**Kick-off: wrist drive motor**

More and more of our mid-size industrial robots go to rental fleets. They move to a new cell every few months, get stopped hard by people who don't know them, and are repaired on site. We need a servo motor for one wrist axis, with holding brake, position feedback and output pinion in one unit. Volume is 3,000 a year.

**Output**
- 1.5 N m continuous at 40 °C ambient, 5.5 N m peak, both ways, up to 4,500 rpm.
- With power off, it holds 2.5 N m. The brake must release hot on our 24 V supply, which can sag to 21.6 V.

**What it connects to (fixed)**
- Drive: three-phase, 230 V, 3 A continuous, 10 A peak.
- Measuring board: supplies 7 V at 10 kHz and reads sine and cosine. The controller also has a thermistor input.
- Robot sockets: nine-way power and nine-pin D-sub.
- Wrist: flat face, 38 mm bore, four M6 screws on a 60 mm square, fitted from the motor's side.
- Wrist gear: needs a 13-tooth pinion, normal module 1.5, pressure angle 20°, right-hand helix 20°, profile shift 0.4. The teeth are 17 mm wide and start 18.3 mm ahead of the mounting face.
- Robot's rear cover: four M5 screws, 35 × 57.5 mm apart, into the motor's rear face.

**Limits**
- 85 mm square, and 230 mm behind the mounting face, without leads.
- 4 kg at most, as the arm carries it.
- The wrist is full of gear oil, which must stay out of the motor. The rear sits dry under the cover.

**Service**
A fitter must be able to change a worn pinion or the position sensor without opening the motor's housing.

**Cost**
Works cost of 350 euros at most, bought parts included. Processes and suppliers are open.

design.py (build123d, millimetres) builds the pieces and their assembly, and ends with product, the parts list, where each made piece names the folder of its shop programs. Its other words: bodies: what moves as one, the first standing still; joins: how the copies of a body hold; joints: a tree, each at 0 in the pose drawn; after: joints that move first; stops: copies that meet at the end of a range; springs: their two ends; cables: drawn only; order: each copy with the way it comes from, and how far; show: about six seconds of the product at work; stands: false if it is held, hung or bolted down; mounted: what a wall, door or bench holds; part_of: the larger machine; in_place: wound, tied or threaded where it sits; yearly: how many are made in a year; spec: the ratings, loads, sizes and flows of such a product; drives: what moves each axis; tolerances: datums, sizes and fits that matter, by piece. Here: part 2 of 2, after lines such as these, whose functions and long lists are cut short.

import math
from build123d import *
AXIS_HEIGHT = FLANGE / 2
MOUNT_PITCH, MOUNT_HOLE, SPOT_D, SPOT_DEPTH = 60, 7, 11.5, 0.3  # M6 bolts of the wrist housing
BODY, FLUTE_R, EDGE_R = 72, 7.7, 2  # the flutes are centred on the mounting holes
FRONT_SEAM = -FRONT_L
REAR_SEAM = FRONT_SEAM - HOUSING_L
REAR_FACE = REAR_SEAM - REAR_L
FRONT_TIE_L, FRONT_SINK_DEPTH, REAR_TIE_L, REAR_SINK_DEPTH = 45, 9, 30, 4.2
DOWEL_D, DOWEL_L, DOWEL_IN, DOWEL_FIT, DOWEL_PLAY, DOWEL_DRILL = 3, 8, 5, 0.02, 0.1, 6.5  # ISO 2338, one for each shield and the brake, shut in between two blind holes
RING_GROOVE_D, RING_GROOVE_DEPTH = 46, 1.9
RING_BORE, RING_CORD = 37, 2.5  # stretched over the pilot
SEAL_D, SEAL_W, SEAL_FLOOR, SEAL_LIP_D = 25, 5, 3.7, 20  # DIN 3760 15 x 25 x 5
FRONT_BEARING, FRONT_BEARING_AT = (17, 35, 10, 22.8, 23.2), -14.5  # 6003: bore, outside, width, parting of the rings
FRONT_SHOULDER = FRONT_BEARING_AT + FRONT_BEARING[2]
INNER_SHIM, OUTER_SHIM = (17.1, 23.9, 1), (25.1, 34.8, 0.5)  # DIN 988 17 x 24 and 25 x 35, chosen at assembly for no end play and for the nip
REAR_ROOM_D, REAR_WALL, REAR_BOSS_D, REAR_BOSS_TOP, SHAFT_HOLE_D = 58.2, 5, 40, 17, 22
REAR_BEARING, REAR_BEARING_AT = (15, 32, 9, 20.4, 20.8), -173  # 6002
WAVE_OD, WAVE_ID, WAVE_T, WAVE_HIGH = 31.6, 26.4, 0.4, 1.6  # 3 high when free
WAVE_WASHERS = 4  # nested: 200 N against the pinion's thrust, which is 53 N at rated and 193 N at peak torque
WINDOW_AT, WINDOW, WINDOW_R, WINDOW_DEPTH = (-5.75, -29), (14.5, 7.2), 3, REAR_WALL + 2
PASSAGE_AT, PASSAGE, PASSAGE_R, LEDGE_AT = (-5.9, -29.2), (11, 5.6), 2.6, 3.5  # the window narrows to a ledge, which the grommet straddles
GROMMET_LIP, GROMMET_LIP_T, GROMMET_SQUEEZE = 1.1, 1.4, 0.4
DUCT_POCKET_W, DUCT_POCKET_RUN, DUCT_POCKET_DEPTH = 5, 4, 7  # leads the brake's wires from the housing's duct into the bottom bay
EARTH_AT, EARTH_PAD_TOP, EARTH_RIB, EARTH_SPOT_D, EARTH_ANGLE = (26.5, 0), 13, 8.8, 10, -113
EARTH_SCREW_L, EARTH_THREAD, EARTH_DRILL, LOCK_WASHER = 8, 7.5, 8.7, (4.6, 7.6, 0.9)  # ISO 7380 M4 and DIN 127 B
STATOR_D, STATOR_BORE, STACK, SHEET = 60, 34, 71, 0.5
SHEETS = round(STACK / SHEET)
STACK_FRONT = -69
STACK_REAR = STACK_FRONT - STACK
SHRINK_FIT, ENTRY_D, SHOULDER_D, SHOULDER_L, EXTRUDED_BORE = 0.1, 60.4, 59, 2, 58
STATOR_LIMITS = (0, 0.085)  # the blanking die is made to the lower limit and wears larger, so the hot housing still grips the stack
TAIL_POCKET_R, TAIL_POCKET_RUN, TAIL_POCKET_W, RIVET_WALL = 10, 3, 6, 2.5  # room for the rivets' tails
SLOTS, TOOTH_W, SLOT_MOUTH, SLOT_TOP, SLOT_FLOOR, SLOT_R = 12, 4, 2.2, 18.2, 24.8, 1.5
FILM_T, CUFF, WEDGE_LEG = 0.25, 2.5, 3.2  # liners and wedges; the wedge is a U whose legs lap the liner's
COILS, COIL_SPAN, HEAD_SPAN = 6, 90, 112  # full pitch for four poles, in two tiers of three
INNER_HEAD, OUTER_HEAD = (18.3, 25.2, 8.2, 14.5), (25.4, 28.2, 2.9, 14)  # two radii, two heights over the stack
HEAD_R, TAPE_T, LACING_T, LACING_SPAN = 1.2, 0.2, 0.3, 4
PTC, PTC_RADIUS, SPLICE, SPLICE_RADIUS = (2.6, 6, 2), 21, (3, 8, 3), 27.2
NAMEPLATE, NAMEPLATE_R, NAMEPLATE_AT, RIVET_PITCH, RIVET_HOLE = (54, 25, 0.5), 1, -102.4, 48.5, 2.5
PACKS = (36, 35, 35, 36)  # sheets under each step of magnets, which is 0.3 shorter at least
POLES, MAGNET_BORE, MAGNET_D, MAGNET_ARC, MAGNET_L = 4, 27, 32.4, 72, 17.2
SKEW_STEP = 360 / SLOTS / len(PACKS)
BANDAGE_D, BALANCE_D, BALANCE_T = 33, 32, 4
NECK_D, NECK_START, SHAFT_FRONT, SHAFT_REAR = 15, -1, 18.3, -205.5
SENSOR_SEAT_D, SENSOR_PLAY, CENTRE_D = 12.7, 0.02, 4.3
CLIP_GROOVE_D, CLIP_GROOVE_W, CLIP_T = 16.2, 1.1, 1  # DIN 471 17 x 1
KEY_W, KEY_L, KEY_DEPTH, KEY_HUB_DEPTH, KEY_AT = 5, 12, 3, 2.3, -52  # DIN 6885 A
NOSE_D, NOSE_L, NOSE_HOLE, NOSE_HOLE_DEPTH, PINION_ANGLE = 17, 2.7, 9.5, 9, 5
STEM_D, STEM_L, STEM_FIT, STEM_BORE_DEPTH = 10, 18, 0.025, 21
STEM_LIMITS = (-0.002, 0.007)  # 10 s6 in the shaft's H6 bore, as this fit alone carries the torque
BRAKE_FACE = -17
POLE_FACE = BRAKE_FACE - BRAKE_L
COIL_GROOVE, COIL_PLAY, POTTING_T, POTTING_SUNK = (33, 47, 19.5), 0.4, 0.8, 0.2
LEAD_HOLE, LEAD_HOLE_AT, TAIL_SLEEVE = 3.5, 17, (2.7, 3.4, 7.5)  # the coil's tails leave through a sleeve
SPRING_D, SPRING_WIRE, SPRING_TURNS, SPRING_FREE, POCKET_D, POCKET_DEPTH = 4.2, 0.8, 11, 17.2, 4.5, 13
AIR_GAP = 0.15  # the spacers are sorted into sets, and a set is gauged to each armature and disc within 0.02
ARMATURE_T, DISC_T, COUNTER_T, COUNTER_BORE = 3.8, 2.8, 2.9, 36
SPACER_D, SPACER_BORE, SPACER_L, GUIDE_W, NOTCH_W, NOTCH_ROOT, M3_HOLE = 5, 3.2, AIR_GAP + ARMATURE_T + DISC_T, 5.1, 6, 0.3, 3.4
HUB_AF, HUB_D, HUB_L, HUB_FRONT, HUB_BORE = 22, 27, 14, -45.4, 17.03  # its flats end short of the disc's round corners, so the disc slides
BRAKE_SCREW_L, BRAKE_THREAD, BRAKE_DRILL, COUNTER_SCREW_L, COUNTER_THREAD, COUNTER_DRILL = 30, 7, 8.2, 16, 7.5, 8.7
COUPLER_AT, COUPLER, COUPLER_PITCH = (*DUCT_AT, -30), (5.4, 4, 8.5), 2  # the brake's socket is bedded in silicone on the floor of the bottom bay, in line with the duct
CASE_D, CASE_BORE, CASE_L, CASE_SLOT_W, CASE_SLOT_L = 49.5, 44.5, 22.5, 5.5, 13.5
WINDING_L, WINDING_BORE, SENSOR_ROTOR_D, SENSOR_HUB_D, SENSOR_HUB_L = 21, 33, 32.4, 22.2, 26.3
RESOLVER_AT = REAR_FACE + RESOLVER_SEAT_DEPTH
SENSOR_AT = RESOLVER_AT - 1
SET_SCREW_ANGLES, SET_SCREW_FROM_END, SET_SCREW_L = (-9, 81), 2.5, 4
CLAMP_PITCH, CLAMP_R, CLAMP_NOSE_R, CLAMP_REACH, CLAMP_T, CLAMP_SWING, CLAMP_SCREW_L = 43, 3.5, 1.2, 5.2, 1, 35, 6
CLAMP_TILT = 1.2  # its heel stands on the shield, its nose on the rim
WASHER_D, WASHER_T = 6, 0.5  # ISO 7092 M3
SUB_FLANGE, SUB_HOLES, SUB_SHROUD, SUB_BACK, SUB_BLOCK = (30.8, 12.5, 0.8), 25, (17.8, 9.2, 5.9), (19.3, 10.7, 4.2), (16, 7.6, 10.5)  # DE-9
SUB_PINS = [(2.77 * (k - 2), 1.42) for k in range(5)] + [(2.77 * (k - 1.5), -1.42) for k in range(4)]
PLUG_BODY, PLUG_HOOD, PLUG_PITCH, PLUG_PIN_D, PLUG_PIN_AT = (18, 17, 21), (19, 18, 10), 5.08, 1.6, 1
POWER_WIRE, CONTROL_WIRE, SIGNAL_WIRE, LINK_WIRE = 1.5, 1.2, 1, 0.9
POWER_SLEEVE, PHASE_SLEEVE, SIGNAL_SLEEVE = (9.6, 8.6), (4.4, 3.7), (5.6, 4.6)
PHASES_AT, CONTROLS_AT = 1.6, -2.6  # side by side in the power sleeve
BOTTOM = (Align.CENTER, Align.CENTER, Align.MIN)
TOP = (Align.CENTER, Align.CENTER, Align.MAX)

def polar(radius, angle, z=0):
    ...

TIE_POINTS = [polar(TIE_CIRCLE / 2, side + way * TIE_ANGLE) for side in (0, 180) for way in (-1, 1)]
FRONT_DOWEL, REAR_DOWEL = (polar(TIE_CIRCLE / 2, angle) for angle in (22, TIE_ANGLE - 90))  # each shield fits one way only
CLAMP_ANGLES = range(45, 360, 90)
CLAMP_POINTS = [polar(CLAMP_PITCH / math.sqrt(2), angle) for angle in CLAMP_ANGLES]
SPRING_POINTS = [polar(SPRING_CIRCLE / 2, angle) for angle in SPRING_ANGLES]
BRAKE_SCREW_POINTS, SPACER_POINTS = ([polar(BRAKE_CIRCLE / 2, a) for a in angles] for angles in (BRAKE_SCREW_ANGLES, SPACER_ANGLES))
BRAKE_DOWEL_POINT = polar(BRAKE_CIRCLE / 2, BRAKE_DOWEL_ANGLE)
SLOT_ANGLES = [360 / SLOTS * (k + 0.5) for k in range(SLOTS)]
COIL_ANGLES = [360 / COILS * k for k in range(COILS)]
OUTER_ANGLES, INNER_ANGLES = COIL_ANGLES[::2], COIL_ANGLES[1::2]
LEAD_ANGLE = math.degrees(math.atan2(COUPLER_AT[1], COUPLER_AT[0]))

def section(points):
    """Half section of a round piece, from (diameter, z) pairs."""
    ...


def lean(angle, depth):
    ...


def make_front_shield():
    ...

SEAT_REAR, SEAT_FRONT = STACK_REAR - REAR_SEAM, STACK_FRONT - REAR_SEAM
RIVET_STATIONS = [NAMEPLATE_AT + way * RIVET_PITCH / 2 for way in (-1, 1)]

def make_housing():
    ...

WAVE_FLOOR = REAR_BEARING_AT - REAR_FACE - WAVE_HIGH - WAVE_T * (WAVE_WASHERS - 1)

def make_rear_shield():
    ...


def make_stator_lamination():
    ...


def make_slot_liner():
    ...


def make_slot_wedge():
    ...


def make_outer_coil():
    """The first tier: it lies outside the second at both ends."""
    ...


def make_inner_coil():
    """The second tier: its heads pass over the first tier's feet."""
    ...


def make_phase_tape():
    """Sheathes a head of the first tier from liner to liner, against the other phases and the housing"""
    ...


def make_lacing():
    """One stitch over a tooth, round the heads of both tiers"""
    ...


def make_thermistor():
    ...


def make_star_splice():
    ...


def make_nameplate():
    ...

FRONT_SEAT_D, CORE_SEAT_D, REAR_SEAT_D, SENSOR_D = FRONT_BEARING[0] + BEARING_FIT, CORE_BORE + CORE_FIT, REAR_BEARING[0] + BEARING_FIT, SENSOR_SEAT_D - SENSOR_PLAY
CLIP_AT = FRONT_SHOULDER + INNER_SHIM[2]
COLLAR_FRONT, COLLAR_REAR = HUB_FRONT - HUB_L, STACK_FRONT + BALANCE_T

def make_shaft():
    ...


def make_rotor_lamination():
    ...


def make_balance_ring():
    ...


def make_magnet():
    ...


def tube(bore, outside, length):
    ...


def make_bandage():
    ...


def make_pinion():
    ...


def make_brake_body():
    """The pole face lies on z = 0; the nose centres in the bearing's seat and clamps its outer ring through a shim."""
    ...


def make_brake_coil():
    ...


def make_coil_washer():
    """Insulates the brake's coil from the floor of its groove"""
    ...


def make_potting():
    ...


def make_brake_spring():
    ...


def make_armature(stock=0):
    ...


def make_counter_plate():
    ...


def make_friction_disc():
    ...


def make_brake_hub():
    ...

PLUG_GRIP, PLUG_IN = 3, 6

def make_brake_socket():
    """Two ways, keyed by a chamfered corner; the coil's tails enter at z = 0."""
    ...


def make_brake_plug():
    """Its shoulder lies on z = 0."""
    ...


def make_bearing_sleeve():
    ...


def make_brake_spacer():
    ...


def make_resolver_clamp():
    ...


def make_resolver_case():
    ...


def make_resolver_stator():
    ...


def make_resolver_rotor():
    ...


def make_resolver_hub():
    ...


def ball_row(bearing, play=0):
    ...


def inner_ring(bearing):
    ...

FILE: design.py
def outer_ring(bearing):
    bore, outside, width, _, parting = bearing
    lip = outside - 0.3 * (outside - bore)
    with BuildPart() as ring:
        revolve(section([(parting, 0.3), (lip, 0.3), (lip, 0), (outside - 0.6, 0), (outside, 0.3), (outside, width - 0.3), (outside - 0.6, width), (lip, width), (lip, width - 0.3), (parting, width - 0.3)]), Axis.Z)
        add(ball_row(bearing))
    return ring.part


def make_shaft_seal():
    """The open side, with the garter spring, faces the wrist's oil."""
    r, h, w = NECK_D / 2, (SEAL_D - NECK_D) / 2, SEAL_W
    ring = [(0.93, 0), (1, 0.1), (1, 0.9), (0.93, 1), (0.76, 1), (0.72, 0.95), (0.72, 0.28)]
    lip = [(0.3, 0.28), (0.25, 0.42), (0.3, 0.56), (0.3, 0.76), (0.36, 0.8), (0.36, 0.88), (0.3, 0.95), (0.23, 0.95), (0, 0.72), (0.205, 0.28), (0.22, 0)]
    with BuildPart() as seal:
        with BuildSketch(Plane.XZ):
            with BuildLine():
                Polyline(*[(r + a * h, b * w) for a, b in ring], *[(r + a * w, b * w) for a, b in lip], close=True)
            make_face()
            with Locations((r + 0.34 * w, 0.66 * w)):
                Circle(0.07 * w)
        revolve(axis=Axis.Z)
    return seal.part


def make_o_ring():
    with BuildPart() as ring:
        Torus((RING_BORE + RING_CORD) / 2, RING_CORD / 2)
    return ring.part


def make_wave_washer():
    wave = (WAVE_HIGH - WAVE_T) / 2
    rims = [Edge.make_spline([polar(d / 2, a, wave + wave * math.cos(math.radians(3 * a))) for a in range(0, 360, 10)], periodic=True) for d in (WAVE_ID, WAVE_OD)]
    with BuildPart() as washer:
        extrude(Face.make_surface_from_curves(*rims), amount=WAVE_T, dir=(0, 0, 1))
    return washer.part


def make_circlip():
    inner, lug, back, eye, wide, gap = CLIP_GROOVE_D / 2, 3.8, 2.3, 1.7, 3.4, 3.3
    across = (gap + wide) / 2
    with BuildPart() as ring:
        with BuildSketch() as flat:
            with Locations((0, 0.2 * back)):
                Circle(inner + 0.8 * back)
            with Locations((-across, -0.6 * inner), (across, -0.6 * inner)):
                Rectangle(wide, inner + lug, align=(Align.CENTER, Align.MAX))
            Circle(inner + lug, mode=Mode.INTERSECT)
            Circle(inner, mode=Mode.SUBTRACT)
            Rectangle(gap, inner + 2 * lug, align=(Align.CENTER, Align.MAX), mode=Mode.SUBTRACT)
            fillet(flat.vertices(), 0.15 * back)
            down = math.sqrt((inner + lug - eye) ** 2 - across**2)
            with Locations((-across, -down), (across, -down)):
                Circle(eye / 2, mode=Mode.SUBTRACT)
        extrude(amount=CLIP_T)
    return ring.part


def make_key():
    with BuildPart() as key:
        with BuildSketch():
            SlotOverall(KEY_L, KEY_W)
        extrude(amount=KEY_W)
        chamfer(key.faces().sort_by(Axis.Z)[0].edges() + key.faces().sort_by(Axis.Z)[-1].edges(), 0.3)
    return key.part


def make_dowel():
    with BuildPart() as dowel:
        Cylinder(DOWEL_D / 2, DOWEL_L, align=BOTTOM)
        chamfer(dowel.edges().filter_by(GeomType.CIRCLE), 0.3)
    return dowel.part


def socket_screw(d, length, head, key):
    """head: the half section above the bearing face; a set screw has none."""
    top = head[-1][1] if head else 0
    with BuildPart() as screw:
        revolve(section([(0, -length), (0.77 * d, -length), (d, 0.12 * d - length), (d, 0), *head, (0, top)]), Axis.Z)
        with BuildSketch(Plane.XY.offset(top)):
            RegularPolygon(key / 2, 6, major_radius=False)
        extrude(amount=-(0.55 * top if head else 1.5), mode=Mode.SUBTRACT)
    return screw.part


def cap_screw(d, length):
    across, key = {3: (5.5, 2.5), 4: (7, 3)}[d]
    return socket_screw(d, length, [(across, 0), (across, 0.9 * d), (0.9 * across, d)], key)


def button_screw(d, length):
    return socket_screw(d, length, [(1.9 * d, 0), (1.9 * d, 0.08 * d), (1.73 * d, 0.22 * d), (1.33 * d, 0.42 * d), (0.85 * d, 0.55 * d)], {3: 2, 4: 2.5}[d])


def make_lock_washer():
    bore, outside, thickness = LOCK_WASHER
    with BuildPart() as washer:
        add(tube(bore, outside, thickness))
        with Locations(Location((outside / 2, 0, thickness / 2), (30, 0, 0))):
            Box(outside / 2, 0.3, 4 * thickness, mode=Mode.SUBTRACT)
    return washer.part


RIVET_D, RIVET_HEAD, RIVET_MANDREL, RIVET_GRIP = 2.4, 5, 1.55, NAMEPLATE[2] + RIVET_WALL


def make_rivet_body():
    back = -RIVET_GRIP
    with BuildPart() as body:
        with BuildSketch(Plane.XZ):
            with BuildLine():
                Polyline((RIVET_HEAD / 2, 0.35), (RIVET_HEAD / 2, 0), (RIVET_D / 2, 0), (RIVET_D / 2, back))
                Spline((RIVET_D / 2, back), (1.75, back - 0.4 * RIVET_D), (0.54 * RIVET_D, back - RIVET_D), tangents=((1, 0), (-0.2, -1)))  # swollen by the mandrel
                Polyline((0.54 * RIVET_D, back - RIVET_D), (RIVET_MANDREL / 2, back - RIVET_D), (RIVET_MANDREL / 2, 1))
                ThreePointArc((RIVET_MANDREL / 2, 1), (0.32 * RIVET_HEAD, 0.82), (RIVET_HEAD / 2, 0.35))
            make_face()
        revolve(axis=Axis.Z)
    return body.part


def make_rivet_mandrel():
    with BuildPart() as mandrel:
        with Locations((0, 0, -RIVET_GRIP - RIVET_D)):
            Cylinder(RIVET_MANDREL / 2, RIVET_GRIP + RIVET_D + 0.3, align=BOTTOM)
            Cylinder(0.46 * RIVET_D, 0.4 * RIVET_D, align=TOP)
        fillet(mandrel.edges().group_by(Axis.Z)[0], 0.25 * RIVET_D)
    return mandrel.part


TERMINAL_D, TERMINAL_HOLE, TERMINAL_T, TERMINAL_BARREL, TERMINAL_BARREL_L, TERMINAL_END = 8, 4.3, 0.75, 3.3, 4.8, 11


def make_earth_ring():
    with BuildPart() as terminal:
        with BuildSketch():
            Circle(TERMINAL_D / 2)
            Rectangle(TERMINAL_END - TERMINAL_BARREL_L + 1.5, 0.85 * TERMINAL_BARREL, align=(Align.MIN, Align.CENTER))
            Circle(TERMINAL_HOLE / 2, mode=Mode.SUBTRACT)
        extrude(amount=TERMINAL_T)
        with BuildSketch(Plane.YZ.offset(TERMINAL_END)):
            with Locations((0, TERMINAL_BARREL / 2 + 0.05)):
                Circle(TERMINAL_BARREL / 2)
                Circle(TERMINAL_BARREL / 2 - TERMINAL_T, mode=Mode.SUBTRACT)
        extrude(amount=-TERMINAL_BARREL_L)
    return terminal.part


def d_outline(width, height, z, radius):
    with BuildSketch(Plane.XY.offset(z)) as outline:
        Trapezoid(width + 0.8, height, 80, rotation=180)
        fillet(outline.vertices(), radius)
    return outline.sketch


def make_signal_shell():
    """Male DE-9; the flange's back lies on z = 0 and the pins point up."""
    with BuildPart() as shell:
        with BuildSketch():
            RectangleRounded(*SUB_FLANGE[:2], 1)
            with GridLocations(SUB_HOLES, 0, 2, 1):
                Circle(1.55, mode=Mode.SUBTRACT)
        extrude(amount=SUB_FLANGE[2])
        extrude(d_outline(*SUB_SHROUD[:2], SUB_FLANGE[2], 2.6), amount=SUB_SHROUD[2])
        extrude(d_outline(*SUB_BACK[:2], 0, 2.6), amount=-SUB_BACK[2])
        fillet(shell.faces().sort_by(Axis.Z)[0].edges(), 0.8)
        extrude(d_outline(SUB_SHROUD[0] - 0.9, SUB_SHROUD[1] - 0.9, SUB_FLANGE[2], 2.2), amount=SUB_SHROUD[2], mode=Mode.SUBTRACT)
        extrude(d_outline(*SUB_BLOCK[:2], SUB_FLANGE[2], 1), amount=-SUB_BLOCK[2], mode=Mode.SUBTRACT)
        with Locations((0, 0, 4)):
            with GridLocations(3.4, SUB_SHROUD[1], 3, 2):
                Box(1.8, 0.5, 3, mode=Mode.SUBTRACT)  # earthing dimples
    return shell.part


def make_signal_insert():
    with BuildPart() as insert:
        extrude(d_outline(*SUB_BLOCK[:2], SUB_FLANGE[2], 1), amount=-SUB_BLOCK[2] - SUB_FLANGE[2])
        with Locations(SUB_PINS):
            Hole(0.5)
        with Locations([(x, y, -SUB_BLOCK[2]) for x, y in SUB_PINS]):
            Cylinder(1, 5, align=BOTTOM, mode=Mode.SUBTRACT)
    return insert.part


def contact(d, length, barrel_d, barrel_l):
    with BuildPart() as pin:
        Cylinder(d / 2, length, align=BOTTOM)
        fillet(pin.edges().sort_by(Axis.Z)[-1], 0.4 * d)
        Cylinder(barrel_d / 2, barrel_l, align=BOTTOM)
    return pin.part


def make_power_plug():
    """Three rows of three places; the wires enter at z = 0."""
    (width, height, length), (hood_w, hood_h, hood_l) = PLUG_BODY, PLUG_HOOD
    with BuildPart() as plug:
        Box(width, height, length, align=BOTTOM)
        with Locations((0, 0, length)):
            Box(hood_w, hood_h, hood_l, align=BOTTOM)
            Box(hood_w - 2.4, hood_h - 2.4, hood_l, align=BOTTOM, mode=Mode.SUBTRACT)
            with GridLocations(PLUG_PITCH, hood_h - 2.4, 2, 2):  # keying ribs between the places
                Box(1.6, 1.6, hood_l, rotation=(0, 0, 45), align=BOTTOM)
        with Locations((0, hood_h / 2 - 4.5, length + 2)):
            Box(hood_w, 2.5, hood_l, align=BOTTOM, mode=Mode.SUBTRACT)  # keying slots
        for side in (-1, 1):  # latches and panel stops
            with Locations((side * (width / 2 + 1.3), -1.5, 9)):
                Box(2.8, 7, 5, align=BOTTOM)
            with Locations((side * (width / 2 + 2), -1.5, 14)):
                Box(1.4, 5, 13, align=BOTTOM)
            with Locations((side * (width / 2 + 0.5), 0, 0)):
                Box(1.4, height, 2.5, align=BOTTOM)
        with GridLocations(PLUG_PITCH, PLUG_PITCH, 3, 3):
            Cylinder(PLUG_PIN_D / 2, length, align=BOTTOM, mode=Mode.SUBTRACT)
            Cylinder(1.6, 12, align=BOTTOM, mode=Mode.SUBTRACT)
    return plug.part


def route(corners, across=(1, 0, 0)):
    """Stations along a lead that is bent round each corner as widely as its runs allow: planes that look along it, three to a bend, without twist."""
    points = [Vector(p) for p in corners]
    runs = [b - a for a, b in zip(points, points[1:])]
    ways = [run.normalized() for run in runs]
    turns = [0, *(math.tan(math.radians(a.get_angle(b)) / 2) for a, b in zip(ways, ways[1:])), 0]
    room = [(run.length - 0.3) / (a + b) for run, a, b in zip(runs, turns, turns[1:])]
    side = (Vector(across) - ways[0] * ways[0].dot(Vector(across))).normalized()
    stations = [Plane(points[0], side, ways[0])]
    for k in range(1, len(points) - 1):
        radius, before, after = min(room[k - 1], room[k]), ways[k - 1], ways[k]
        pivot, angle = Axis((0, 0, 0), before.cross(after)), before.get_angle(after)
        outward = before.cross(pivot.direction) * radius
        centre = points[k] - before * radius * turns[k] - outward
        stations += [Plane(centre + outward.rotate(pivot, a), side.rotate(pivot, a), before.rotate(pivot, a)) for a in (0, angle / 2, angle)]
        side = side.rotate(pivot, angle)
    return stations + [Plane(points[-1], side, ways[-1])]


# Middle lines of the two bundles, from the motor to the plugs
POWER_ROUTE = route([(-6, -29.4, -187), (-6, -29.4, -206), (15, -30, -221), (39, -14, -235), (58, -8, -238), (73, -2, -239), (72, -7.5, -224), (70.8, -13.3, -208)])
SIGNAL_ROUTE = route([(0.5, CASE_BORE / 2, -190.5), (2, 36.5, -190), (0, 36.5, -198), (-13, 36, -208.5), (-30, 36, -212), (-43, 35.5, -212), (-46, 27, -211), (-49, 22.5, -208.5)])
POWER_ENTRY = POWER_ROUTE[0].offset(POWER_ROUTE[0].origin.Z - REAR_FACE - WINDOW_DEPTH)
POWER_PLUG = POWER_ROUTE[-1].offset(10)
SIGNAL_PLUG = Plane((-44.4, 22.5, -228.3), x_dir=(18, -2, -4), z_dir=(-1, 5, -7))


def beside(stations, x, y):
    """The stations of one wire or sleeve in a bundle."""
    return [Plane(s.from_local_coords((x, y, 0)), s.x_dir, s.z_dir) for s in stations]


def sleeve(stations, outside, bore):
    with BuildPart() as hose:
        with BuildLine() as middle:
            spots = [station.origin for station in stations]
            for k in range(0, len(spots), 3):
                Line(spots[k], spots[k + 1])
                if k + 3 < len(spots):
                    ThreePointArc(*spots[k + 1:k + 4])
        with BuildSketch(stations[0]):
            Circle(outside / 2)
            Circle(bore / 2, mode=Mode.SUBTRACT)
        sweep(path=middle.wire())
    return hose.part


def make_power_sleeve():
    return sleeve(POWER_ROUTE, *POWER_SLEEVE)


def make_phase_sleeve():
    return sleeve(beside([POWER_ENTRY, *POWER_ROUTE[1:]], PHASES_AT, 0), *PHASE_SLEEVE)


def make_grommet():
    """Larger than the window and the passage, and its holes smaller than the leads; its waist begins at z = 0, and a lip on each side of the ledge bears a push or a pull"""
    waist = REAR_WALL - LEDGE_AT
    with BuildPart() as grommet:
        with BuildSketch():
            with Locations(Vector(WINDOW_AT) - Vector(PASSAGE_AT)):
                RectangleRounded(WINDOW[0] + GROMMET_SQUEEZE, WINDOW[1] + GROMMET_SQUEEZE, WINDOW_R + GROMMET_SQUEEZE / 2)
        extrude(amount=-GROMMET_LIP_T)
        with BuildSketch():
            RectangleRounded(PASSAGE[0] + GROMMET_SQUEEZE, PASSAGE[1] + GROMMET_SQUEEZE, PASSAGE_R + GROMMET_SQUEEZE / 2)
        extrude(amount=waist + GROMMET_LIP_T)
        with BuildSketch(Plane.XY.offset(waist)):
            with Locations((0, GROMMET_LIP)):
                RectangleRounded(PASSAGE[0] + 2 * GROMMET_LIP, PASSAGE[1] + GROMMET_SQUEEZE, PASSAGE_R)
        extrude(amount=GROMMET_LIP_T)
        for x, d in ((PHASES_AT, PHASE_SLEEVE[0]), (CONTROLS_AT, (1 + math.sqrt(2)) * CONTROL_WIRE)):
            with Locations((POWER_ENTRY.origin.X + x - PASSAGE_AT[0], POWER_ENTRY.origin.Y - PASSAGE_AT[1])):
                Hole((d - GROMMET_SQUEEZE) / 2)
    return grommet.part


def make_signal_sleeve():
    return sleeve(SIGNAL_ROUTE[3:], *SIGNAL_SLEEVE)


MOTOR = Plane((0, 0, AXIS_HEIGHT), x_dir=(0, 1, 0), z_dir=(1, 0, 0))  # the shaft lies along +x


def at(z, angle=0, flip=False, point=(0, 0)):
    """A place on the motor: at a station, turned about the shaft, and end for end if flipped."""
    return MOTOR.location * Pos(Vector(point).X, Vector(point).Y, z) * Rot(0, 0, angle) * Rot(180 if flip else 0, 0, 0)


def cable(d, colour, stations):
    points = [(MOTOR.from_local_coords(s.origin), MOTOR.from_local_coords(s.z_dir) - MOTOR.origin) for s in stations]
    return {"d": d, "finish": f"{colour} plastic", "through": [["frame", [round(v, 2) for v in p], [round(v, 3) for v in way]] for p, way in points]}


STACK_MIDDLE = STACK_FRONT - STACK / 2
INNER_TOP, OUTER_TOP = STACK_REAR - INNER_HEAD[3], STACK_REAR - OUTER_HEAD[3] - TAPE_T
ARMATURE_AT = POLE_FACE - AIR_GAP - ARMATURE_T
COUNTER_AT = POLE_FACE - SPACER_L - COUNTER_T
PTC_ANGLES, SPLICE_ANGLE = INNER_ANGLES, OUTER_ANGLES[0]
LACING_ANGLES = [angle + 180 / COILS for angle in COIL_ANGLES]
SHEET_SKEWS = [SKEW_STEP * k for k, count in enumerate(PACKS) for _ in range(count)]
PACK_MIDDLES = [sum(PACKS[:k]) + count / 2 for k, count in enumerate(PACKS)]  # in sheets from the front

MAGNET_PLACES = [(middle, 360 / POLES * n + SKEW_STEP * k) for k, middle in enumerate(PACK_MIDDLES) for n in range(POLES)]
POWER_PLACES = [(x, y) for x in (-1, 0, 1) for y in (-1, 0, 1) if (x, y) != (1, 0)]
SIGNAL_PLACES = [SUB_PINS[k] for k in (1, 2, 3, 5, 6, 7)]
PTC_LEVEL, LANE, HEAD_LANE = INNER_TOP - PTC[2] / 2, 23.6, 26.8  # the leads are varnished down with the coil heads and pass round the bearing's boss


def power_wire(d, colour, corner, pin, inside, level):
    """From its part in the motor to the window, where it turns outward at its own level, and along the sleeve to its pin; the wires lie in two squares of four."""
    middle = PHASES_AT if d == POWER_WIRE else CONTROLS_AT
    bundle = beside([POWER_ENTRY, *POWER_ROUTE[1:]], middle + d / 2 * corner[0], d / 2 * corner[1])
    start = bundle[0].origin
    lane = route([*inside, (start.X, start.Y, level), start], across=(1, 1, 1))
    return cable(d, colour, lane + bundle[1:] + beside([POWER_PLUG.offset(PLUG_PIN_AT)], PLUG_PITCH * pin[0], PLUG_PITCH * pin[1]))


def signal_wire(colour, place, pin):
    """From the resolver's windings, out through its slot and along the sleeve to its pin."""
    bundle = beside(SIGNAL_ROUTE, *(1.1 * SIGNAL_WIRE * k for k in place))
    barrel = Plane(SIGNAL_PLUG.from_local_coords((*pin, 3 - SUB_BLOCK[2])), z_dir=SIGNAL_PLUG.z_dir)
    tail = route([bundle[-1].origin, bundle[-1].offset(7).origin, barrel.offset(-9).origin, barrel.origin])
    return cable(SIGNAL_WIRE, colour, bundle + tail[1:])


def round_heads(radius, z, start, end):
    count = math.ceil(abs(end - start) / 35)
    return [polar(radius, start + (end - start) * k / count, z) for k in range(count + 1)]


def ptc_lead(k, way):
    """The first run of a thermistor's lead, out of one of its ends."""
    return [polar(PTC_RADIUS, PTC_ANGLES[k], PTC_LEVEL) + polar(way * reach, PTC_ANGLES[k] + 90) for reach in (PTC[1] / 2, PTC[1])]


def ptc_link(k):
    start = PTC_ANGLES[k]
    return cable(LINK_WIRE, "white", route([*ptc_lead(k, 1), *round_heads(PTC_RADIUS, PTC_LEVEL, start + 45, start + 75), *ptc_lead((k + 1) % 3, -1)[::-1]], across=(0, 0, 1)))


def coil_link(angle):
    """From a coil's inner head to the outer head of the opposite coil."""
    level = INNER_TOP - 4.2
    return cable(LINK_WIRE, "brown", route([polar(LANE, angle + 45, INNER_TOP), polar(LANE, angle + 45, level), *round_heads(HEAD_LANE, level, angle + 65, angle + 140), polar(HEAD_LANE, angle + 140, OUTER_TOP)]))


def splice_mouth(way, depth):
    return [polar(SPLICE_RADIUS, SPLICE_ANGLE, OUTER_TOP - depth) + polar(way * reach, SPLICE_ANGLE + 90) for reach in (SPLICE[1], SPLICE[1] / 2)]


def star_link(start, way):
    """From the outer head of a neighbouring coil to the splice."""
    level = OUTER_TOP - 3
    return cable(LINK_WIRE, "brown", route([polar(HEAD_LANE, start, OUTER_TOP), polar(HEAD_LANE, start, level), *round_heads(28.2, level, start - 15 * way, SPLICE_ANGLE + 32 * way), *splice_mouth(way, 2)]))


def coupler_way(side, z):
    return Vector(COUPLER_AT[0] + side * COUPLER_PITCH / 2, COUPLER_AT[1], z)


def brake_tail(colour, side):
    """From the brake's coil, out through its body's wall to the socket."""
    z = POLE_FACE + LEAD_HOLE_AT
    start = polar((COIL_GROOVE[1] - COIL_PLAY) / 2, LEAD_ANGLE, z) + polar(0.6 * side, LEAD_ANGLE + 90)
    return cable(LINK_WIRE, colour, route([start, coupler_way(side, z), coupler_way(side, COUPLER_AT[2] - 2)], across=(1, 1, 1)))


def brake_lead(side):
    """From the brake's plug through the housing's duct."""
    return [coupler_way(side, z) for z in (COUPLER_AT[2] - COUPLER[2] - PLUG_GRIP + 2, REAR_SEAM - 1.5 + side / 2)]


def phase_lead(angle, level, *onward):
    return [polar(LANE, angle, INNER_TOP), polar(LANE, angle, level), *[Vector(p) + Vector(0, 0, level) for p in onward]]


EARTH_LEVEL, CONTROL_LEVEL = REAR_FACE + EARTH_PAD_TOP + TERMINAL_BARREL / 2, REAR_FACE + WINDOW_DEPTH + 3
BRAKE_LEVEL = REAR_SEAM - DUCT_POCKET_DEPTH - 2
EARTH_LEAD = [Vector(EARTH_AT) + polar(reach, EARTH_ANGLE, EARTH_LEVEL) for reach in (TERMINAL_END - 3, TERMINAL_END + 7)]
SIGNAL_WIRES = [("red", (-0.5, -1), 0), ("black", (-0.5, 0), 1), ("yellow", (-0.5, 1), 2), ("blue", (0.5, -1), 3), ("pink", (0.5, 0), 4), ("white", (0.5, 1), 5)]

if __name__ == "__main__":
    stator_lamination, rotor_lamination, liner, wedge = make_stator_lamination(), make_rotor_lamination(), make_slot_liner(), make_slot_wedge()
    outer_coil, inner_coil, tape, lacing, wave_washer = make_outer_coil(), make_inner_coil(), make_phase_tape(), make_lacing(), make_wave_washer()
    magnet, balance_ring, thermistor, dowel = make_magnet(), make_balance_ring(), make_thermistor(), make_dowel()
    spring, spacer, clamp, washer = make_brake_spring(), make_brake_spacer(), make_resolver_clamp(), tube(SPACER_BORE, WASHER_D, WASHER_T)
    front_screw, rear_screw, brake_screw, clamp_screw = cap_screw(4, FRONT_TIE_L), cap_screw(4, REAR_TIE_L), cap_screw(3, BRAKE_SCREW_L), cap_screw(3, CLAMP_SCREW_L)
    counter_screw, set_screw, rivet, mandrel = button_screw(3, COUNTER_SCREW_L), socket_screw(3, SET_SCREW_L, [], 1.5), make_rivet_body(), make_rivet_mandrel()
    power_pin, signal_pin = contact(PLUG_PIN_D, 28, 3.2, 11), contact(1, 13, 2, 2)
    on_plate = [at(z) * Pos(BODY / 2 + NAMEPLATE[2], 0, 0) * Rot(0, 90, 0) for z in RIVET_STATIONS]
    hub_end, earth_pad, clamp_seat = SENSOR_AT - SENSOR_HUB_L, REAR_FACE + EARTH_PAD_TOP, REAR_FACE - lean(CLAMP_TILT, CLAMP_R)
    on_clamp = [at(clamp_seat, a, flip=True, point=p) * Rot(0, CLAMP_TILT, 0) for a, p in zip(CLAMP_ANGLES, CLAMP_POINTS)]
    assembly = Compound(children=[
        at(0) * make_front_shield(),  # Front shield-1
        at(REAR_SEAM) * make_housing(),  # Housing-1
        at(REAR_FACE) * make_rear_shield(),  # Rear shield-1
        *[at(-FRONT_SINK_DEPTH, point=p) * front_screw for p in TIE_POINTS],  # Front screw
        *[at(REAR_FACE + REAR_SINK_DEPTH, flip=True, point=p) * rear_screw for p in TIE_POINTS],  # Rear screw
        at(FRONT_SEAM - DOWEL_IN, point=FRONT_DOWEL) * dowel,  # Dowel-1
        at(REAR_SEAM + DOWEL_IN, flip=True, point=REAR_DOWEL) * dowel,  # Dowel-2
        at(BRAKE_FACE - DOWEL_IN, point=BRAKE_DOWEL_POINT) * dowel,  # Dowel-3
        at(NAMEPLATE_AT) * Pos(BODY / 2, 0, 0) * Rot(0, 90, 0) * make_nameplate(),  # Nameplate-1
        *[place * rivet for place in on_plate],  # Rivet
        *[place * mandrel for place in on_plate],  # Rivet mandrel
        *[at(STACK_FRONT - SHEET * (k + 1)) * stator_lamination for k in range(SHEETS)],  # Stator lamination
        *[at(STACK_MIDDLE, a) * liner for a in SLOT_ANGLES],  # Slot liner
        *[at(STACK_MIDDLE, a) * wedge for a in SLOT_ANGLES],  # Slot wedge
        *[at(STACK_MIDDLE, a) * outer_coil for a in OUTER_ANGLES],  # Outer coil
        *[at(STACK_MIDDLE, a) * inner_coil for a in INNER_ANGLES],  # Inner coil
        *[at(STACK_MIDDLE, a, flip=rear) * tape for rear in (False, True) for a in OUTER_ANGLES],  # Phase tape
        *[at(STACK_MIDDLE, a, flip=rear) * lacing for rear in (False, True) for a in LACING_ANGLES],  # Lacing
        *[at(INNER_TOP, a, point=polar(PTC_RADIUS, a)) * thermistor for a in PTC_ANGLES],  # Thermistor
        at(OUTER_TOP, SPLICE_ANGLE, point=polar(SPLICE_RADIUS, SPLICE_ANGLE)) * make_star_splice(),  # Star splice-1
        at(0) * make_shaft(),  # Shaft-1
        *[at(z) * balance_ring for z in (STACK_FRONT, STACK_REAR - BALANCE_T)],  # Balance ring
        *[at(STACK_FRONT - SHEET * (k + 1), skew) * rotor_lamination for k, skew in enumerate(SHEET_SKEWS)],  # Rotor lamination
        *[at(STACK_FRONT - SHEET * middle - MAGNET_L / 2, a - MAGNET_ARC / 2) * magnet for middle, a in MAGNET_PLACES],  # Magnet
        at(STACK_REAR) * make_bandage(),  # Bandage-1
        at(SHAFT_FRONT, PINION_ANGLE) * make_pinion(),  # Pinion-1
        at(FRONT_BEARING_AT) * inner_ring(FRONT_BEARING),  # Front bearing inner ring-1
        at(FRONT_BEARING_AT) * outer_ring(FRONT_BEARING),  # Front bearing outer ring-1
        at(REAR_BEARING_AT) * inner_ring(REAR_BEARING),  # Rear bearing inner ring-1
        at(REAR_BEARING_AT) * outer_ring(REAR_BEARING),  # Rear bearing outer ring-1
        at(FRONT_SHOULDER) * tube(*INNER_SHIM),  # Inner shim-1
        at(FRONT_BEARING_AT, flip=True) * tube(*OUTER_SHIM),  # Outer shim-1
        at(CLIP_AT) * make_circlip(),  # Circlip-1
        *[at(REAR_FACE + WAVE_FLOOR + WAVE_T * k) * wave_washer for k in range(WAVE_WASHERS)],  # Wave washer
        at(SEAL_FLOOR) * make_shaft_seal(),  # Shaft seal-1
        at(RING_CORD / 2 - RING_GROOVE_DEPTH) * make_o_ring(),  # O-ring-1
        at(KEY_AT) * Pos(FRONT_BEARING[0] / 2 - KEY_DEPTH, 0, 0) * Rot(0, 90, 0) * make_key(),  # Key-1
        at(COLLAR_FRONT) * make_brake_hub(),  # Brake hub-1
        at(HUB_FRONT) * make_bearing_sleeve(),  # Bearing sleeve-1
        at(POLE_FACE) * make_brake_body(),  # Brake body-1
        at(POLE_FACE + COIL_GROOVE[2] - FILM_T) * make_coil_washer(),  # Coil washer-1
        at(POLE_FACE + POTTING_SUNK + POTTING_T) * make_brake_coil(),  # Brake coil-1
        at(POLE_FACE + LEAD_HOLE_AT, LEAD_ANGLE) * Pos(COIL_GROOVE[1] / 2, 0, 0) * Rot(0, 90, 0) * tube(*TAIL_SLEEVE),  # Tail sleeve-1
        at(POLE_FACE + POTTING_SUNK) * make_potting(),  # Potting-1
        *[at(POLE_FACE - AIR_GAP, point=p) * spring for p in SPRING_POINTS],  # Brake spring
        at(ARMATURE_AT) * make_armature(),  # Armature-1
        at(ARMATURE_AT - DISC_T) * make_friction_disc(),  # Friction disc-1
        *[at(POLE_FACE - SPACER_L, point=p) * spacer for p in SPACER_POINTS],  # Brake spacer
        at(COUNTER_AT) * make_counter_plate(),  # Counter plate-1
        *[at(COUNTER_AT, flip=True, point=p) * counter_screw for p in SPACER_POINTS],  # Counter plate screw
        *[at(POLE_FACE, flip=True, point=p) * brake_screw for p in BRAKE_SCREW_POINTS],  # Brake screw
        at(COUPLER_AT[2], point=COUPLER_AT) * make_brake_socket(),  # Brake socket-1
        at(COUPLER_AT[2] - COUPLER[2], point=COUPLER_AT) * make_brake_plug(),  # Brake plug-1
        at(earth_pad, EARTH_ANGLE, point=EARTH_AT) * make_earth_ring(),  # Earth ring-1
        at(earth_pad + TERMINAL_T, point=EARTH_AT) * make_lock_washer(),  # Lock washer-1
        at(earth_pad + TERMINAL_T + LOCK_WASHER[2], point=EARTH_AT) * button_screw(4, EARTH_SCREW_L),  # Earth screw-1
        at(REAR_FACE + LEDGE_AT, point=PASSAGE_AT) * make_grommet(),  # Grommet-1
        at(RESOLVER_AT) * make_resolver_case(),  # Resolver case-1
        at(SENSOR_AT - WINDING_L) * make_resolver_stator(),  # Resolver stator-1
        at(SENSOR_AT - WINDING_L) * make_resolver_rotor(),  # Resolver rotor-1
        at(hub_end) * make_resolver_hub(),  # Resolver hub-1
        *[at(hub_end + SET_SCREW_FROM_END, a) * Pos(SENSOR_D / 2 + SET_SCREW_L, 0, 0) * Rot(0, 90, 0) * set_screw for a in SET_SCREW_ANGLES],  # Set screw
        *[place * Rot(0, 0, 180 + CLAMP_SWING) * clamp for place in on_clamp],  # Resolver clamp
        *[place * Pos(0, 0, CLAMP_T) * washer for place in on_clamp],  # Washer
        *[at(clamp_seat - CLAMP_T - WASHER_T - lean(CLAMP_TILT, 1), flip=True, point=p) * clamp_screw for p in CLAMP_POINTS],  # Clamp screw
        at(0) * make_phase_sleeve(),  # Phase sleeve-1
        at(0) * make_power_sleeve(),  # Power sleeve-1
        at(0) * POWER_PLUG.location * make_power_plug(),  # Power plug-1
        *[at(0) * POWER_PLUG.location * Pos(PLUG_PITCH * x, PLUG_PITCH * y, PLUG_PIN_AT) * power_pin for x, y in POWER_PLACES],  # Power pin
        at(0) * make_signal_sleeve(),  # Signal sleeve-1
        at(0) * SIGNAL_PLUG.location * make_signal_shell(),  # Signal plug shell-1
        at(0) * SIGNAL_PLUG.location * make_signal_insert(),  # Signal plug insert-1
        *[at(0) * SIGNAL_PLUG.location * Pos(x, y, 3 - SUB_BLOCK[2]) * signal_pin for x, y in SIGNAL_PLACES],  # Signal pin
    ])


def copies(name, count):
    return [f"{name}-{k + 1}" for k in range(count)]


def made(folder, material, finish, **more):
    return {"folder": folder, "material": material, "finish": finish, **more}


def bought(name, material, finish, grams, **more):
    return {"bought": name, "material": material, "finish": finish, "grams": grams, **more}


def put(names, way, travel):
    return {"put": [names] if isinstance(names, str) else names, "from": list(way), "travel": travel}


ORANGE, YELLOW = "#f26a21 paint", "#dcae1c plastic"
FRONT, REAR = (1, 0, 0), (-1, 0, 0)
RESOLVER = "frameless resolver, two-pole, 7 V 10 kHz, ratio 0.5, rim 54, bore 12.7"
POWER_CONNECTOR, SIGNAL_CONNECTOR = "9-way latching power plug, 5.08 pitch, 350 V 13 A, with crimp pins", "D-sub DE-9 plug with crimp pins"
BRAKE_CONNECTOR = "2-way keyed wire-to-wire connector, 2 mm pitch, 2 A, 150 C, with crimp contacts"
RIVET = "blind rivet 2.4 x 6, dome, aluminium, grip 2 to 4"
STATOR_SHEETS, ROTOR_SHEETS, MAGNETS = copies("Stator lamination", SHEETS), copies("Rotor lamination", SHEETS), copies("Magnet", len(MAGNET_PLACES))
LINERS, WEDGES = copies("Slot liner", SLOTS), copies("Slot wedge", SLOTS)
OUTER_COILS, INNER_COILS, TAPES, STITCHES = copies("Outer coil", COILS // 2), copies("Inner coil", COILS // 2), copies("Phase tape", COILS), copies("Lacing", 2 * COILS)
COILS_ROUND = [coil for pair in zip(OUTER_COILS, INNER_COILS) for coil in pair]
SLOT_COILS = [COILS_ROUND[(k // 2 + 1 - k % 2) % COILS] for k in range(SLOTS)]
SHAFT_AXIS = {"at": [0, 0, AXIS_HEIGHT], "axis": [1, 0, 0]}


def spot(point, z):
    return list(at(z, point=point).position)


def rotor_pack(k):
    """A pack is stacked in a nest that holds its ribs, and pressed on from there; the nest is indexed from the keyway by the skew step."""
    first, name = sum(PACKS[:k]), f"rotor pack {k + 1}"
    return [{"group": name, "steps": [put(sheet, REAR, 2 * SHEET) for sheet in ROTOR_SHEETS[first:first + PACKS[k]]]}, put(f"@{name}", REAR, STACK_FRONT - SHEET * first - SHAFT_REAR + 1)]


def radial(angle):
    return [0, *tuple(polar(1, angle))[:2]]


product = {
    "name": "Robot wrist servo motor with brake, resolver and pinion",
    "yearly": 3000,
    "pieces": {
        "Front shield": made("front_shield", "aluminium A380", ORANGE, inside="aluminium"),
        "Housing": made("housing", "aluminium 6061-T6", ORANGE, inside="aluminium"),
        "Rear shield": made("rear_shield", "aluminium A380", ORANGE),
        "Nameplate": made("nameplate", "aluminium 5052-H32", "aluminium"),
        "Stator lamination": made("stator_lamination", "electrical steel M400-50A", "grey steel"),
        "Slot liner": made("slot_liner", "PET", "white plastic"),
        "Slot wedge": made("slot_wedge", "PET", "white plastic"),
        "Coil washer": made("coil_washer", "PET", "white plastic"),
        "Shaft": made("shaft", "alloy steel 42CrMo4", "steel"),
        "Rotor lamination": made("rotor_lamination", "electrical steel M400-50A", "grey steel"),
        "Balance ring": made("balance_ring", "brass C360", "brass"),
        "Pinion": made("pinion", "case-hardening steel 16MnCr5", "steel"),
        "Brake hub": made("brake_hub", "steel C45", "blackened steel"),
        "Bearing sleeve": made("bearing_sleeve", "free-cutting steel 11SMnPb30", "blackened steel"),
        "Brake body": made("brake_body", "free-cutting steel 11SMnPb30", "zinc steel"),
        "Brake spring": made("brake_spring", "spring steel", "steel"),
        "Armature": made("armature", "mild steel S235", "zinc steel"),
        "Friction disc": made("friction_disc", "bakelite", "dark brown plastic"),  # a resin-bonded brake lining, friction 0.4 when run in and 0.3 at least when new or hot
        "Brake spacer": made("brake_spacer", "free-cutting steel 11SMnPb30", "zinc steel"),
        "Counter plate": made("counter_plate", "mild steel S235", "zinc steel"),
        "Resolver clamp": made("resolver_clamp", "spring steel", "zinc steel"),
        "Grommet": made("grommet", "silicone", "black rubber"),
        "Outer coil": bought("enamelled copper wire 0.56, grade 2, class H, first-tier coil of 72 turns", "copper", "copper", 42),
        "Inner coil": bought("enamelled copper wire 0.56, grade 2, class H, second-tier coil of 72 turns", "copper", "copper", 40),
        "Phase tape": bought("aramid paper tape 0.1, class H, half-lapped", "aramid", "#e8dfc0 plastic", 0.4),
        "Lacing": bought("braided aramid lacing tape 1.5 x 0.3, class H", "aramid", "white plastic", 0.02),  # one cord runs from stitch to stitch
        "Thermistor": bought("PTC thermistor 130 C, DIN 44081", "ceramic", "blue plastic", 0.2),
        "Star splice": bought("insulated crimp splice for enamelled wire", "copper, tinned", "white plastic", 0.3),
        "Magnet": bought(f"NdFeB N38SH arc magnet {MAGNET_D} x {MAGNET_BORE} x {MAGNET_L}, {MAGNET_ARC} degrees, radial, unmagnetised", "neodymium", "nickel", 6.5),
        "Bandage": bought("glass fibre tape 0.1 with epoxy, three layers", "glass fibre", "#c9c38a plastic", 4),
        "Brake coil": bought("enamelled copper wire 0.265, self-bonding, brake coil of 1300 turns in polyimide tape, 24 V 11 W", "copper", "copper", 81),
        "Potting": bought("epoxy potting resin", "epoxy", "black plastic", 1),  # it also fills the play beside the coil
        "Tail sleeve": bought("silicone glass sleeving, class H, bore 2.7, cut to length", "silicone", YELLOW, 0.04),
        "Brake socket": bought(BRAKE_CONNECTOR, "PPS", "black plastic", 0.3),
        "Brake plug": bought(BRAKE_CONNECTOR, "PPS", "black plastic", 0.2),
        "Front bearing inner ring": {"bought": "BEARING 6003"},  # sealed, clearance C3, as both rings sit tight
        "Front bearing outer ring": {"bought": "BEARING 6003"},
        "Rear bearing inner ring": {"bought": "BEARING 6002"},
        "Rear bearing outer ring": {"bought": "BEARING 6002"},
        "Circlip": bought("shaft circlip DIN 471 17 x 1, groove 16.2 x 1.1", "spring steel", "blackened spring steel", 0.833, flexible=True),
        "Inner shim": bought("shim ring 17 x 24 x 1, steel, DIN 988", "steel strip, cold rolled", "steel", 1.769),
        "Outer shim": bought("shim ring 25 x 35 x 0.5, steel, DIN 988", "steel strip, cold rolled", "steel", 1.85),
        "Wave washer": bought("wave spring washer for bearing 6201, 31.6 x 26.4 x 0.4, 50 N", "spring steel", "bright steel", 0.744, flexible=True),  # the 6002 has the same outside, 32
        "Shaft seal": bought("rotary shaft seal 15 x 25 x 5, type A, fkm", "rubber FKM", "black rubber", 4),
        "O-ring": {"bought": f"ORING {RING_BORE}x{RING_CORD}", "material": "rubber FKM"},
        "Key": bought("parallel key DIN6885 A 5 x 5 x 12, steel C45", "steel C45", "bright steel", 2.14),
        "Dowel": {"bought": f"ISO2338 {DOWEL_D}x{DOWEL_L}"},
        # Every screw but the earth screw goes in with thread locker, which is not listed as a join
        "Front screw": {"bought": f"ISO4762 M4x{FRONT_TIE_L}", "finish": "zinc steel"},
        "Rear screw": {"bought": f"ISO4762 M4x{REAR_TIE_L}", "finish": "zinc steel"},
        "Brake screw": {"bought": f"ISO4762 M3x{BRAKE_SCREW_L}"},
        "Counter plate screw": {"bought": f"ISO7380 M3x{COUNTER_SCREW_L}"},
        "Clamp screw": {"bought": f"ISO4762 M3x{CLAMP_SCREW_L}", "finish": "zinc steel"},  # tightened to 0.3 N m
        "Earth screw": {"bought": f"ISO7380 M4x{EARTH_SCREW_L}", "finish": "zinc steel"},
        "Set screw": {"bought": f"ISO4026 M3x{SET_SCREW_L}", "finish": "blackened steel"},
        "Washer": bought("small washer ISO 7092 M3, 3.2 x 6 x 0.5", "steel", "zinc steel", 0.08),
        "Lock washer": bought("spring lock washer M4, DIN 127 B, 4.1 x 7.6 x 0.9", "zinc steel", "zinc steel", 0.186),
        "Earth ring": bought("bare crimp ring terminal M4, 0.5-1.5 mm2", "copper, tinned", "tin", 0.55),
        "Rivet": bought(RIVET, "aluminium AlMg3.5", "aluminium", 0.08, set=True),
        "Rivet mandrel": bought(RIVET, "mild steel", "zinc steel", 0.1),
        "Resolver case": bought(RESOLVER, "aluminium", "aluminium", 24),
        "Resolver stator": bought(RESOLVER, "steel and copper", "#39412f plastic", 110),
        "Resolver rotor": bought(RESOLVER, "steel and copper", "#39412f plastic", 66),
        "Resolver hub": bought(RESOLVER, "stainless steel", "stainless steel", 53, threads=[
            {"male": False, "d": 3, "pitch": 0.5, "from": list(polar(SENSOR_HUB_D / 2, a, SET_SCREW_FROM_END)), "to": list(polar(SENSOR_SEAT_D / 2, a, SET_SCREW_FROM_END))} for a in SET_SCREW_ANGLES]),
        "Phase sleeve": bought("silicone glass sleeving, class H, bore 3.7, cut to length", "silicone", YELLOW, 1),
        "Power sleeve": bought("silicone glass sleeving, class H, bore 8.6, cut to length", "silicone", YELLOW, 3),
        "Power plug": bought(POWER_CONNECTOR, "PA6", "black plastic", 8),
        "Power pin": bought(POWER_CONNECTOR, "brass", "gold", 0.6),
        "Signal sleeve": bought("silicone glass sleeving, class H, bore 4.6, cut to length", "silicone", YELLOW, 1),
        "Signal plug shell": bought(SIGNAL_CONNECTOR, "steel", "nickel", 4),
        "Signal plug insert": bought(SIGNAL_CONNECTOR, "PBT", "black plastic", 2),
        "Signal pin": bought(SIGNAL_CONNECTOR, "brass", "gold", 0.1),
    },
    "bodies": {
        "frame": ["Front shield-1"],
        "rotor": ["Shaft-1", *ROTOR_SHEETS, *MAGNETS, *copies("Balance ring", 2), "Bandage-1", "Pinion-1", "Front bearing inner ring-1", "Rear bearing inner ring-1", "Inner shim-1", "Circlip-1", "Key-1",
                  "Brake hub-1", "Bearing sleeve-1", "Resolver rotor-1", "Resolver hub-1", *copies("Set screw", 2),
                  "Friction disc-1"],  # the disc also floats along the hub's square, by the air gap
        "armature": ["Armature-1"],
    },
    "joins": [
        *[[a, b, "weld"] for a, b in zip(STATOR_SHEETS, STATOR_SHEETS[1:])],  # four TIG seams along the notches
        *[[sheet, "Housing-1", "press"] for sheet in STATOR_SHEETS],  # shrunk in
        *[[liner, STATOR_SHEETS[SHEETS // 2], "glue"] for liner in LINERS],  # impregnating varnish bonds the whole winding
        *[[name, coil, "glue"] for names in (LINERS, WEDGES) for name, coil in zip(names, SLOT_COILS)],
        *[[tape, coil, "glue"] for tape, coil in zip(TAPES, 2 * OUTER_COILS)],
        *[[stitch, INNER_COILS[k % COILS // 2], "tie"] for k, stitch in enumerate(STITCHES)],
        *[[f"Thermistor-{k + 1}", coil, "glue"] for k, coil in enumerate(INNER_COILS)],
        ["Star splice-1", TAPES[COILS // 2], "glue"],
        *[[name, "Shaft-1", "press"] for name in (*ROTOR_SHEETS, *copies("Balance ring", 2))],  # on the knurl
        *[[name, "Shaft-1", "press"] for name in ("Pinion-1", "Front bearing inner ring-1", "Rear bearing inner ring-1")],
        *[[magnet, ROTOR_SHEETS[int(middle)], "glue"] for magnet, (middle, _) in zip(MAGNETS, MAGNET_PLACES)],  # to every sheet under it
        *[["Bandage-1", magnet, "glue"] for magnet in MAGNETS],
        *[[dowel, "Housing-1", "press"] for dowel in copies("Dowel", 2)], ["Dowel-3", "Brake body-1", "press"],
        ["Front bearing outer ring-1", "Front shield-1", "press"],
        ["Shaft seal-1", "Front shield-1", "press"],
        ["O-ring-1", "Front shield-1", "press"],  # it only clings to the pilot by its stretch, until the wrist's face squeezes it
        ["Grommet-1", "Rear shield-1", "press"], ["Phase sleeve-1", "Grommet-1", "press"],
        ["Coil washer-1", "Brake body-1", "glue"], ["Brake coil-1", "Coil washer-1", "glue"], ["Potting-1", "Brake body-1", "glue"],
        ["Tail sleeve-1", "Brake body-1", "glue"], ["Brake socket-1", "Front shield-1", "glue"],
    ],
    "joints": [
        {"name": "shaft", "type": "hinge", "on": "frame", "moves": "rotor", **SHAFT_AXIS, "after": {"brake": AIR_GAP}},
        {"name": "brake", "type": "slide", "on": "frame", "moves": "armature", **SHAFT_AXIS, "at": spot((0, 0), ARMATURE_AT), "range": [0, AIR_GAP]},
    ],
    "stops": [{"joint": "brake", "at": 0, "between": ["Armature-1", "Friction disc-1"]}, {"joint": "brake", "at": AIR_GAP, "between": ["Armature-1", "Brake body-1"]}],
    "springs": [{"copy": f"Brake spring-{k + 1}", "from": ["frame", spot(p, POLE_FACE + POCKET_DEPTH)], "to": ["armature", spot(p, POLE_FACE - AIR_GAP)]} for k, p in enumerate(SPRING_POINTS)],
    "drives": [
        {"joint": "shaft", "by": ["Inner coil-1", "Magnet-1"], "rated": 1.5, "peak": 5.5, "speed": 27000, "brake": True},
    ],

    # Supplies, all from the robot's controller, which fuses them and whose stop circuit cuts the drive and the 24 V:
    #   drive, three phases of 230 V, 2.4 A rated and 9 A peak: power plug, wires of 0.75 mm2, two coils in series a phase, star splice
    #   brake output, 24 V 0.47 A: power plug, two wires of 0.35 mm2 through the housing's duct, brake plug and socket, brake coil
    #   temperature input, 2.5 V 1 mA: power plug, two wires, three thermistors in series
    #   protective earth: power plug, one wire of 0.75 mm2, ring, lock washer and a screw of its own in the rear shield
    #   measuring board, 7 V 10 kHz 50 mA out, sine and cosine of 3.5 V back: D-sub, six wires, resolver stator
    "cables": [
        power_wire(POWER_WIRE, "black", (-1, 1), (0, 1), phase_lead(310, -160.6, (2.5, -29.5)), -160.6),  # U
        power_wire(POWER_WIRE, "white", (-1, -1), (0, -1), phase_lead(200, -161, (-16.5, -17), (-8.5, -22.5)), -161),  # V
        power_wire(POWER_WIRE, "brown", (1, 1), (1, 1), phase_lead(20, -162.4, polar(25, -12), polar(25.5, -45), (6, -27)), -162.4),  # W
        power_wire(POWER_WIRE, "green", (1, -1), (1, -1), [*EARTH_LEAD, (8, -23, EARTH_LEVEL)], EARTH_LEVEL),
        power_wire(CONTROL_WIRE, "red", (1, 1), (0, 0), brake_lead(1), BRAKE_LEVEL + 0.5),
        power_wire(CONTROL_WIRE, "blue", (-1, 1), (-1, 1), brake_lead(-1), BRAKE_LEVEL - 0.5),
        brake_tail("red", 1), brake_tail("blue", -1),
        power_wire(CONTROL_WIRE, "yellow", (1, -1), (-1, -1), [*ptc_lead(2, -1), (-4, -24, PTC_LEVEL), (-7.8, -27.8, PTC_LEVEL)], CONTROL_LEVEL),
        power_wire(CONTROL_WIRE, "yellow", (-1, -1), (-1, 0), [*ptc_lead(1, 1), polar(PTC_RADIUS, 225, PTC_LEVEL), (-10.5, -22.5, PTC_LEVEL), (-9.3, -27.6, PTC_LEVEL)], CONTROL_LEVEL),
        ptc_link(2), ptc_link(0),
        *[coil_link(angle) for angle in PTC_ANGLES],
        star_link(-72, -1), star_link(70, 1),
        cable(LINK_WIRE, "brown", route([polar(HEAD_LANE, -24, OUTER_TOP), *splice_mouth(-1, 0.8)])),  # the tail of the coil under the splice
        *[signal_wire(colour, place, SIGNAL_PLACES[pin]) for colour, place, pin in SIGNAL_WIRES],
    ],
    "order": [
        put("Housing-1", (0, 0, 1), 100),
        put("Dowel-1", FRONT, 10),
        put("Dowel-2", REAR, 10),
        put("Nameplate-1", (0, 1, 0), 10),
        *[put([f"Rivet-{k}", f"Rivet mandrel-{k}"], (0, 1, 0), 10) for k in (1, 2)],
        {"group": "stator", "steps": [
            *[put(sheet, REAR, 2 * SHEET) for sheet in STATOR_SHEETS],
            put(LINERS, REAR, 75),
            # Each tier is wound on formers and drawn in through the slots' mouths, in one stroke with its wedges
            put([wedge for wedge, coil in zip(WEDGES, SLOT_COILS) if coil in OUTER_COILS], REAR, 77),
            *[{"put": [name], "in_place": "wound"} for name in OUTER_COILS + TAPES],
            put([wedge for wedge, coil in zip(WEDGES, SLOT_COILS) if coil in INNER_COILS], REAR, 89),
            *[{"put": [coil], "in_place": "wound"} for coil in INNER_COILS],
            {"put": STITCHES, "in_place": "tied"},
            put([*copies("Thermistor", 3), "Star splice-1"], REAR, 15),
        ]},
        put("@stator", REAR, 107),  # the housing is warmed to 180 C, which its stoved paint bears
        {"group": "brake", "steps": [
            put("Brake body-1", REAR, 20),
            put("Dowel-3", FRONT, 10),
            put("Coil washer-1", REAR, 25),
            put("Brake coil-1", REAR, 25),
            put("Tail sleeve-1", radial(LEAD_ANGLE), 10),
            {"put": ["Potting-1"], "in_place": "poured"},  # it bonds the sleeve too
            put(copies("Brake spring", 6), REAR, 15),
            put("Armature-1", REAR, 10),
            put(copies("Brake spacer", 3), REAR, 10),
            put("Friction disc-1", REAR, 10),
            put("Brake hub-1", REAR, 10),  # on a bench mandrel in the body's bore, so that the springs clamp the disc centred
            put("Counter plate-1", REAR, 20),
            put(copies("Counter plate screw", 3), REAR, 20),
        ]},
        {"group": "rotor", "steps": [
            put("Shaft-1", (0, 0, 1), 30),
            put("Balance ring-1", REAR, 142),
            *[step for k in range(len(PACKS)) for step in rotor_pack(k)],
            put("Balance ring-2", REAR, 67),
            *[put(magnet, radial(angle), 15) for magnet, (_, angle) in zip(MAGNETS, MAGNET_PLACES)],
            {"put": ["Bandage-1"], "in_place": "wound"},  # once cured, the rotor is balanced, then magnetised in a four-pole fixture
            put("Key-1", radial(0), 10),
            put("@brake", FRONT, 79),  # the hub stands out behind it, its keyway in view
            put("Bearing sleeve-1", FRONT, 70),
            put("Outer shim-1", FRONT, 45),
            put(["Front bearing inner ring-1", "Front bearing outer ring-1"], FRONT, 40),
            put("Inner shim-1", FRONT, 30),
            put("Circlip-1", FRONT, 30),
            put("Front shield-1", FRONT, 65),  # warmed to 100 C, and with 24 V on the brake, so that the nose finds the seat
            put(copies("Brake screw", 3), REAR, 45),
            put("Shaft seal-1", FRONT, 20),  # with the shield's seam face on a support ring
            put("Pinion-1", FRONT, 25),  # pressed in with the shaft's bare rear end on an anvil, so that no bearing bears the force
            put(["Rear bearing inner ring-1", "Rear bearing outer ring-1"], REAR, 50),  # pressed by its inner ring, with the pinion's nose on the anvil
            put(["Brake socket-1", "Brake plug-1"], REAR, 20),  # the plug's lead lies in the housing's duct; it is plugged in before the seam closes, and its slack drawn to the rear
        ]},
        put("@rotor", FRONT, 165),
        put(copies("Front screw", 4), FRONT, 60),
        {"group": "rear end", "steps": [
            put("Rear shield-1", REAR, 30),
            put("Earth ring-1", FRONT, 15),
            put("Lock washer-1", FRONT, 15),
            put("Earth screw-1", FRONT, 20),
            *[put(washer, FRONT, 25) for washer in copies("Wave washer", WAVE_WASHERS)],
        ]},
        put("@rear end", REAR, 50),  # the leads pass loosely through the open window
        put(copies("Rear screw", 4), REAR, 40),
        put("Grommet-1", REAR, 15),
        put(["Resolver case-1", "Resolver stator-1", "Resolver rotor-1", "Resolver hub-1"], REAR, 35),
        *[put(f"Set screw-{k + 1}", radial(a), 10) for k, a in enumerate(SET_SCREW_ANGLES)],
        put(copies("Resolver clamp", 4), REAR, 30),
        put(copies("Washer", 4), REAR, 30),
        put(copies("Clamp screw", 4), REAR, 30),
        put("O-ring-1", FRONT, 45),
        {"put": ["Phase sleeve-1"], "in_place": "threaded"},
        {"put": ["Power sleeve-1"], "in_place": "threaded"},
        {"put": ["Signal sleeve-1"], "in_place": "threaded"},
        put(["Power plug-1", *copies("Power pin", len(POWER_PLACES))], (0, 1, 0), 40),
        put(["Signal plug shell-1", "Signal plug insert-1", *copies("Signal pin", len(SIGNAL_PLACES))], REAR, 40),
    ],
    "show": [
        {"move": {"brake": AIR_GAP}, "seconds": 0.4},
        {"move": {"shaft": 1080}, "seconds": 2.2},
        {"move": {"shaft": -360}, "seconds": 2.2},
        {"move": {"shaft": 0}, "seconds": 0.8},
        {"move": {"brake": 0}, "seconds": 0.4},
    ],
    "tolerances": {
        "Housing": {"features": [{"at": [0, 0, (SEAT_REAR + SEAT_FRONT) / 2], "d": STATOR_D - SHRINK_FIT, "size": "JS7"}]},
        "Stator lamination": {"features": [{"at": [0, 0, SHEET / 2], "d": STATOR_D, "size": list(STATOR_LIMITS)}]},
        "Pinion": {"features": [{"at": [0, 0, -STEM_L / 2], "d": STEM_D + STEM_FIT, "size": list(STEM_LIMITS)}]},
    },
    "stands": False,
    "mounted": ["Front shield-1"],
    "part_of": "industrial robot",
    "spec": {
        "grams": 3300,
        "volts": 230,
        "loads": [{"joint": "shaft", "newton_metres": 5.5}],
        "mates": [["Front shield-1", f"holes {MOUNT_PITCH}"]],
    },
}
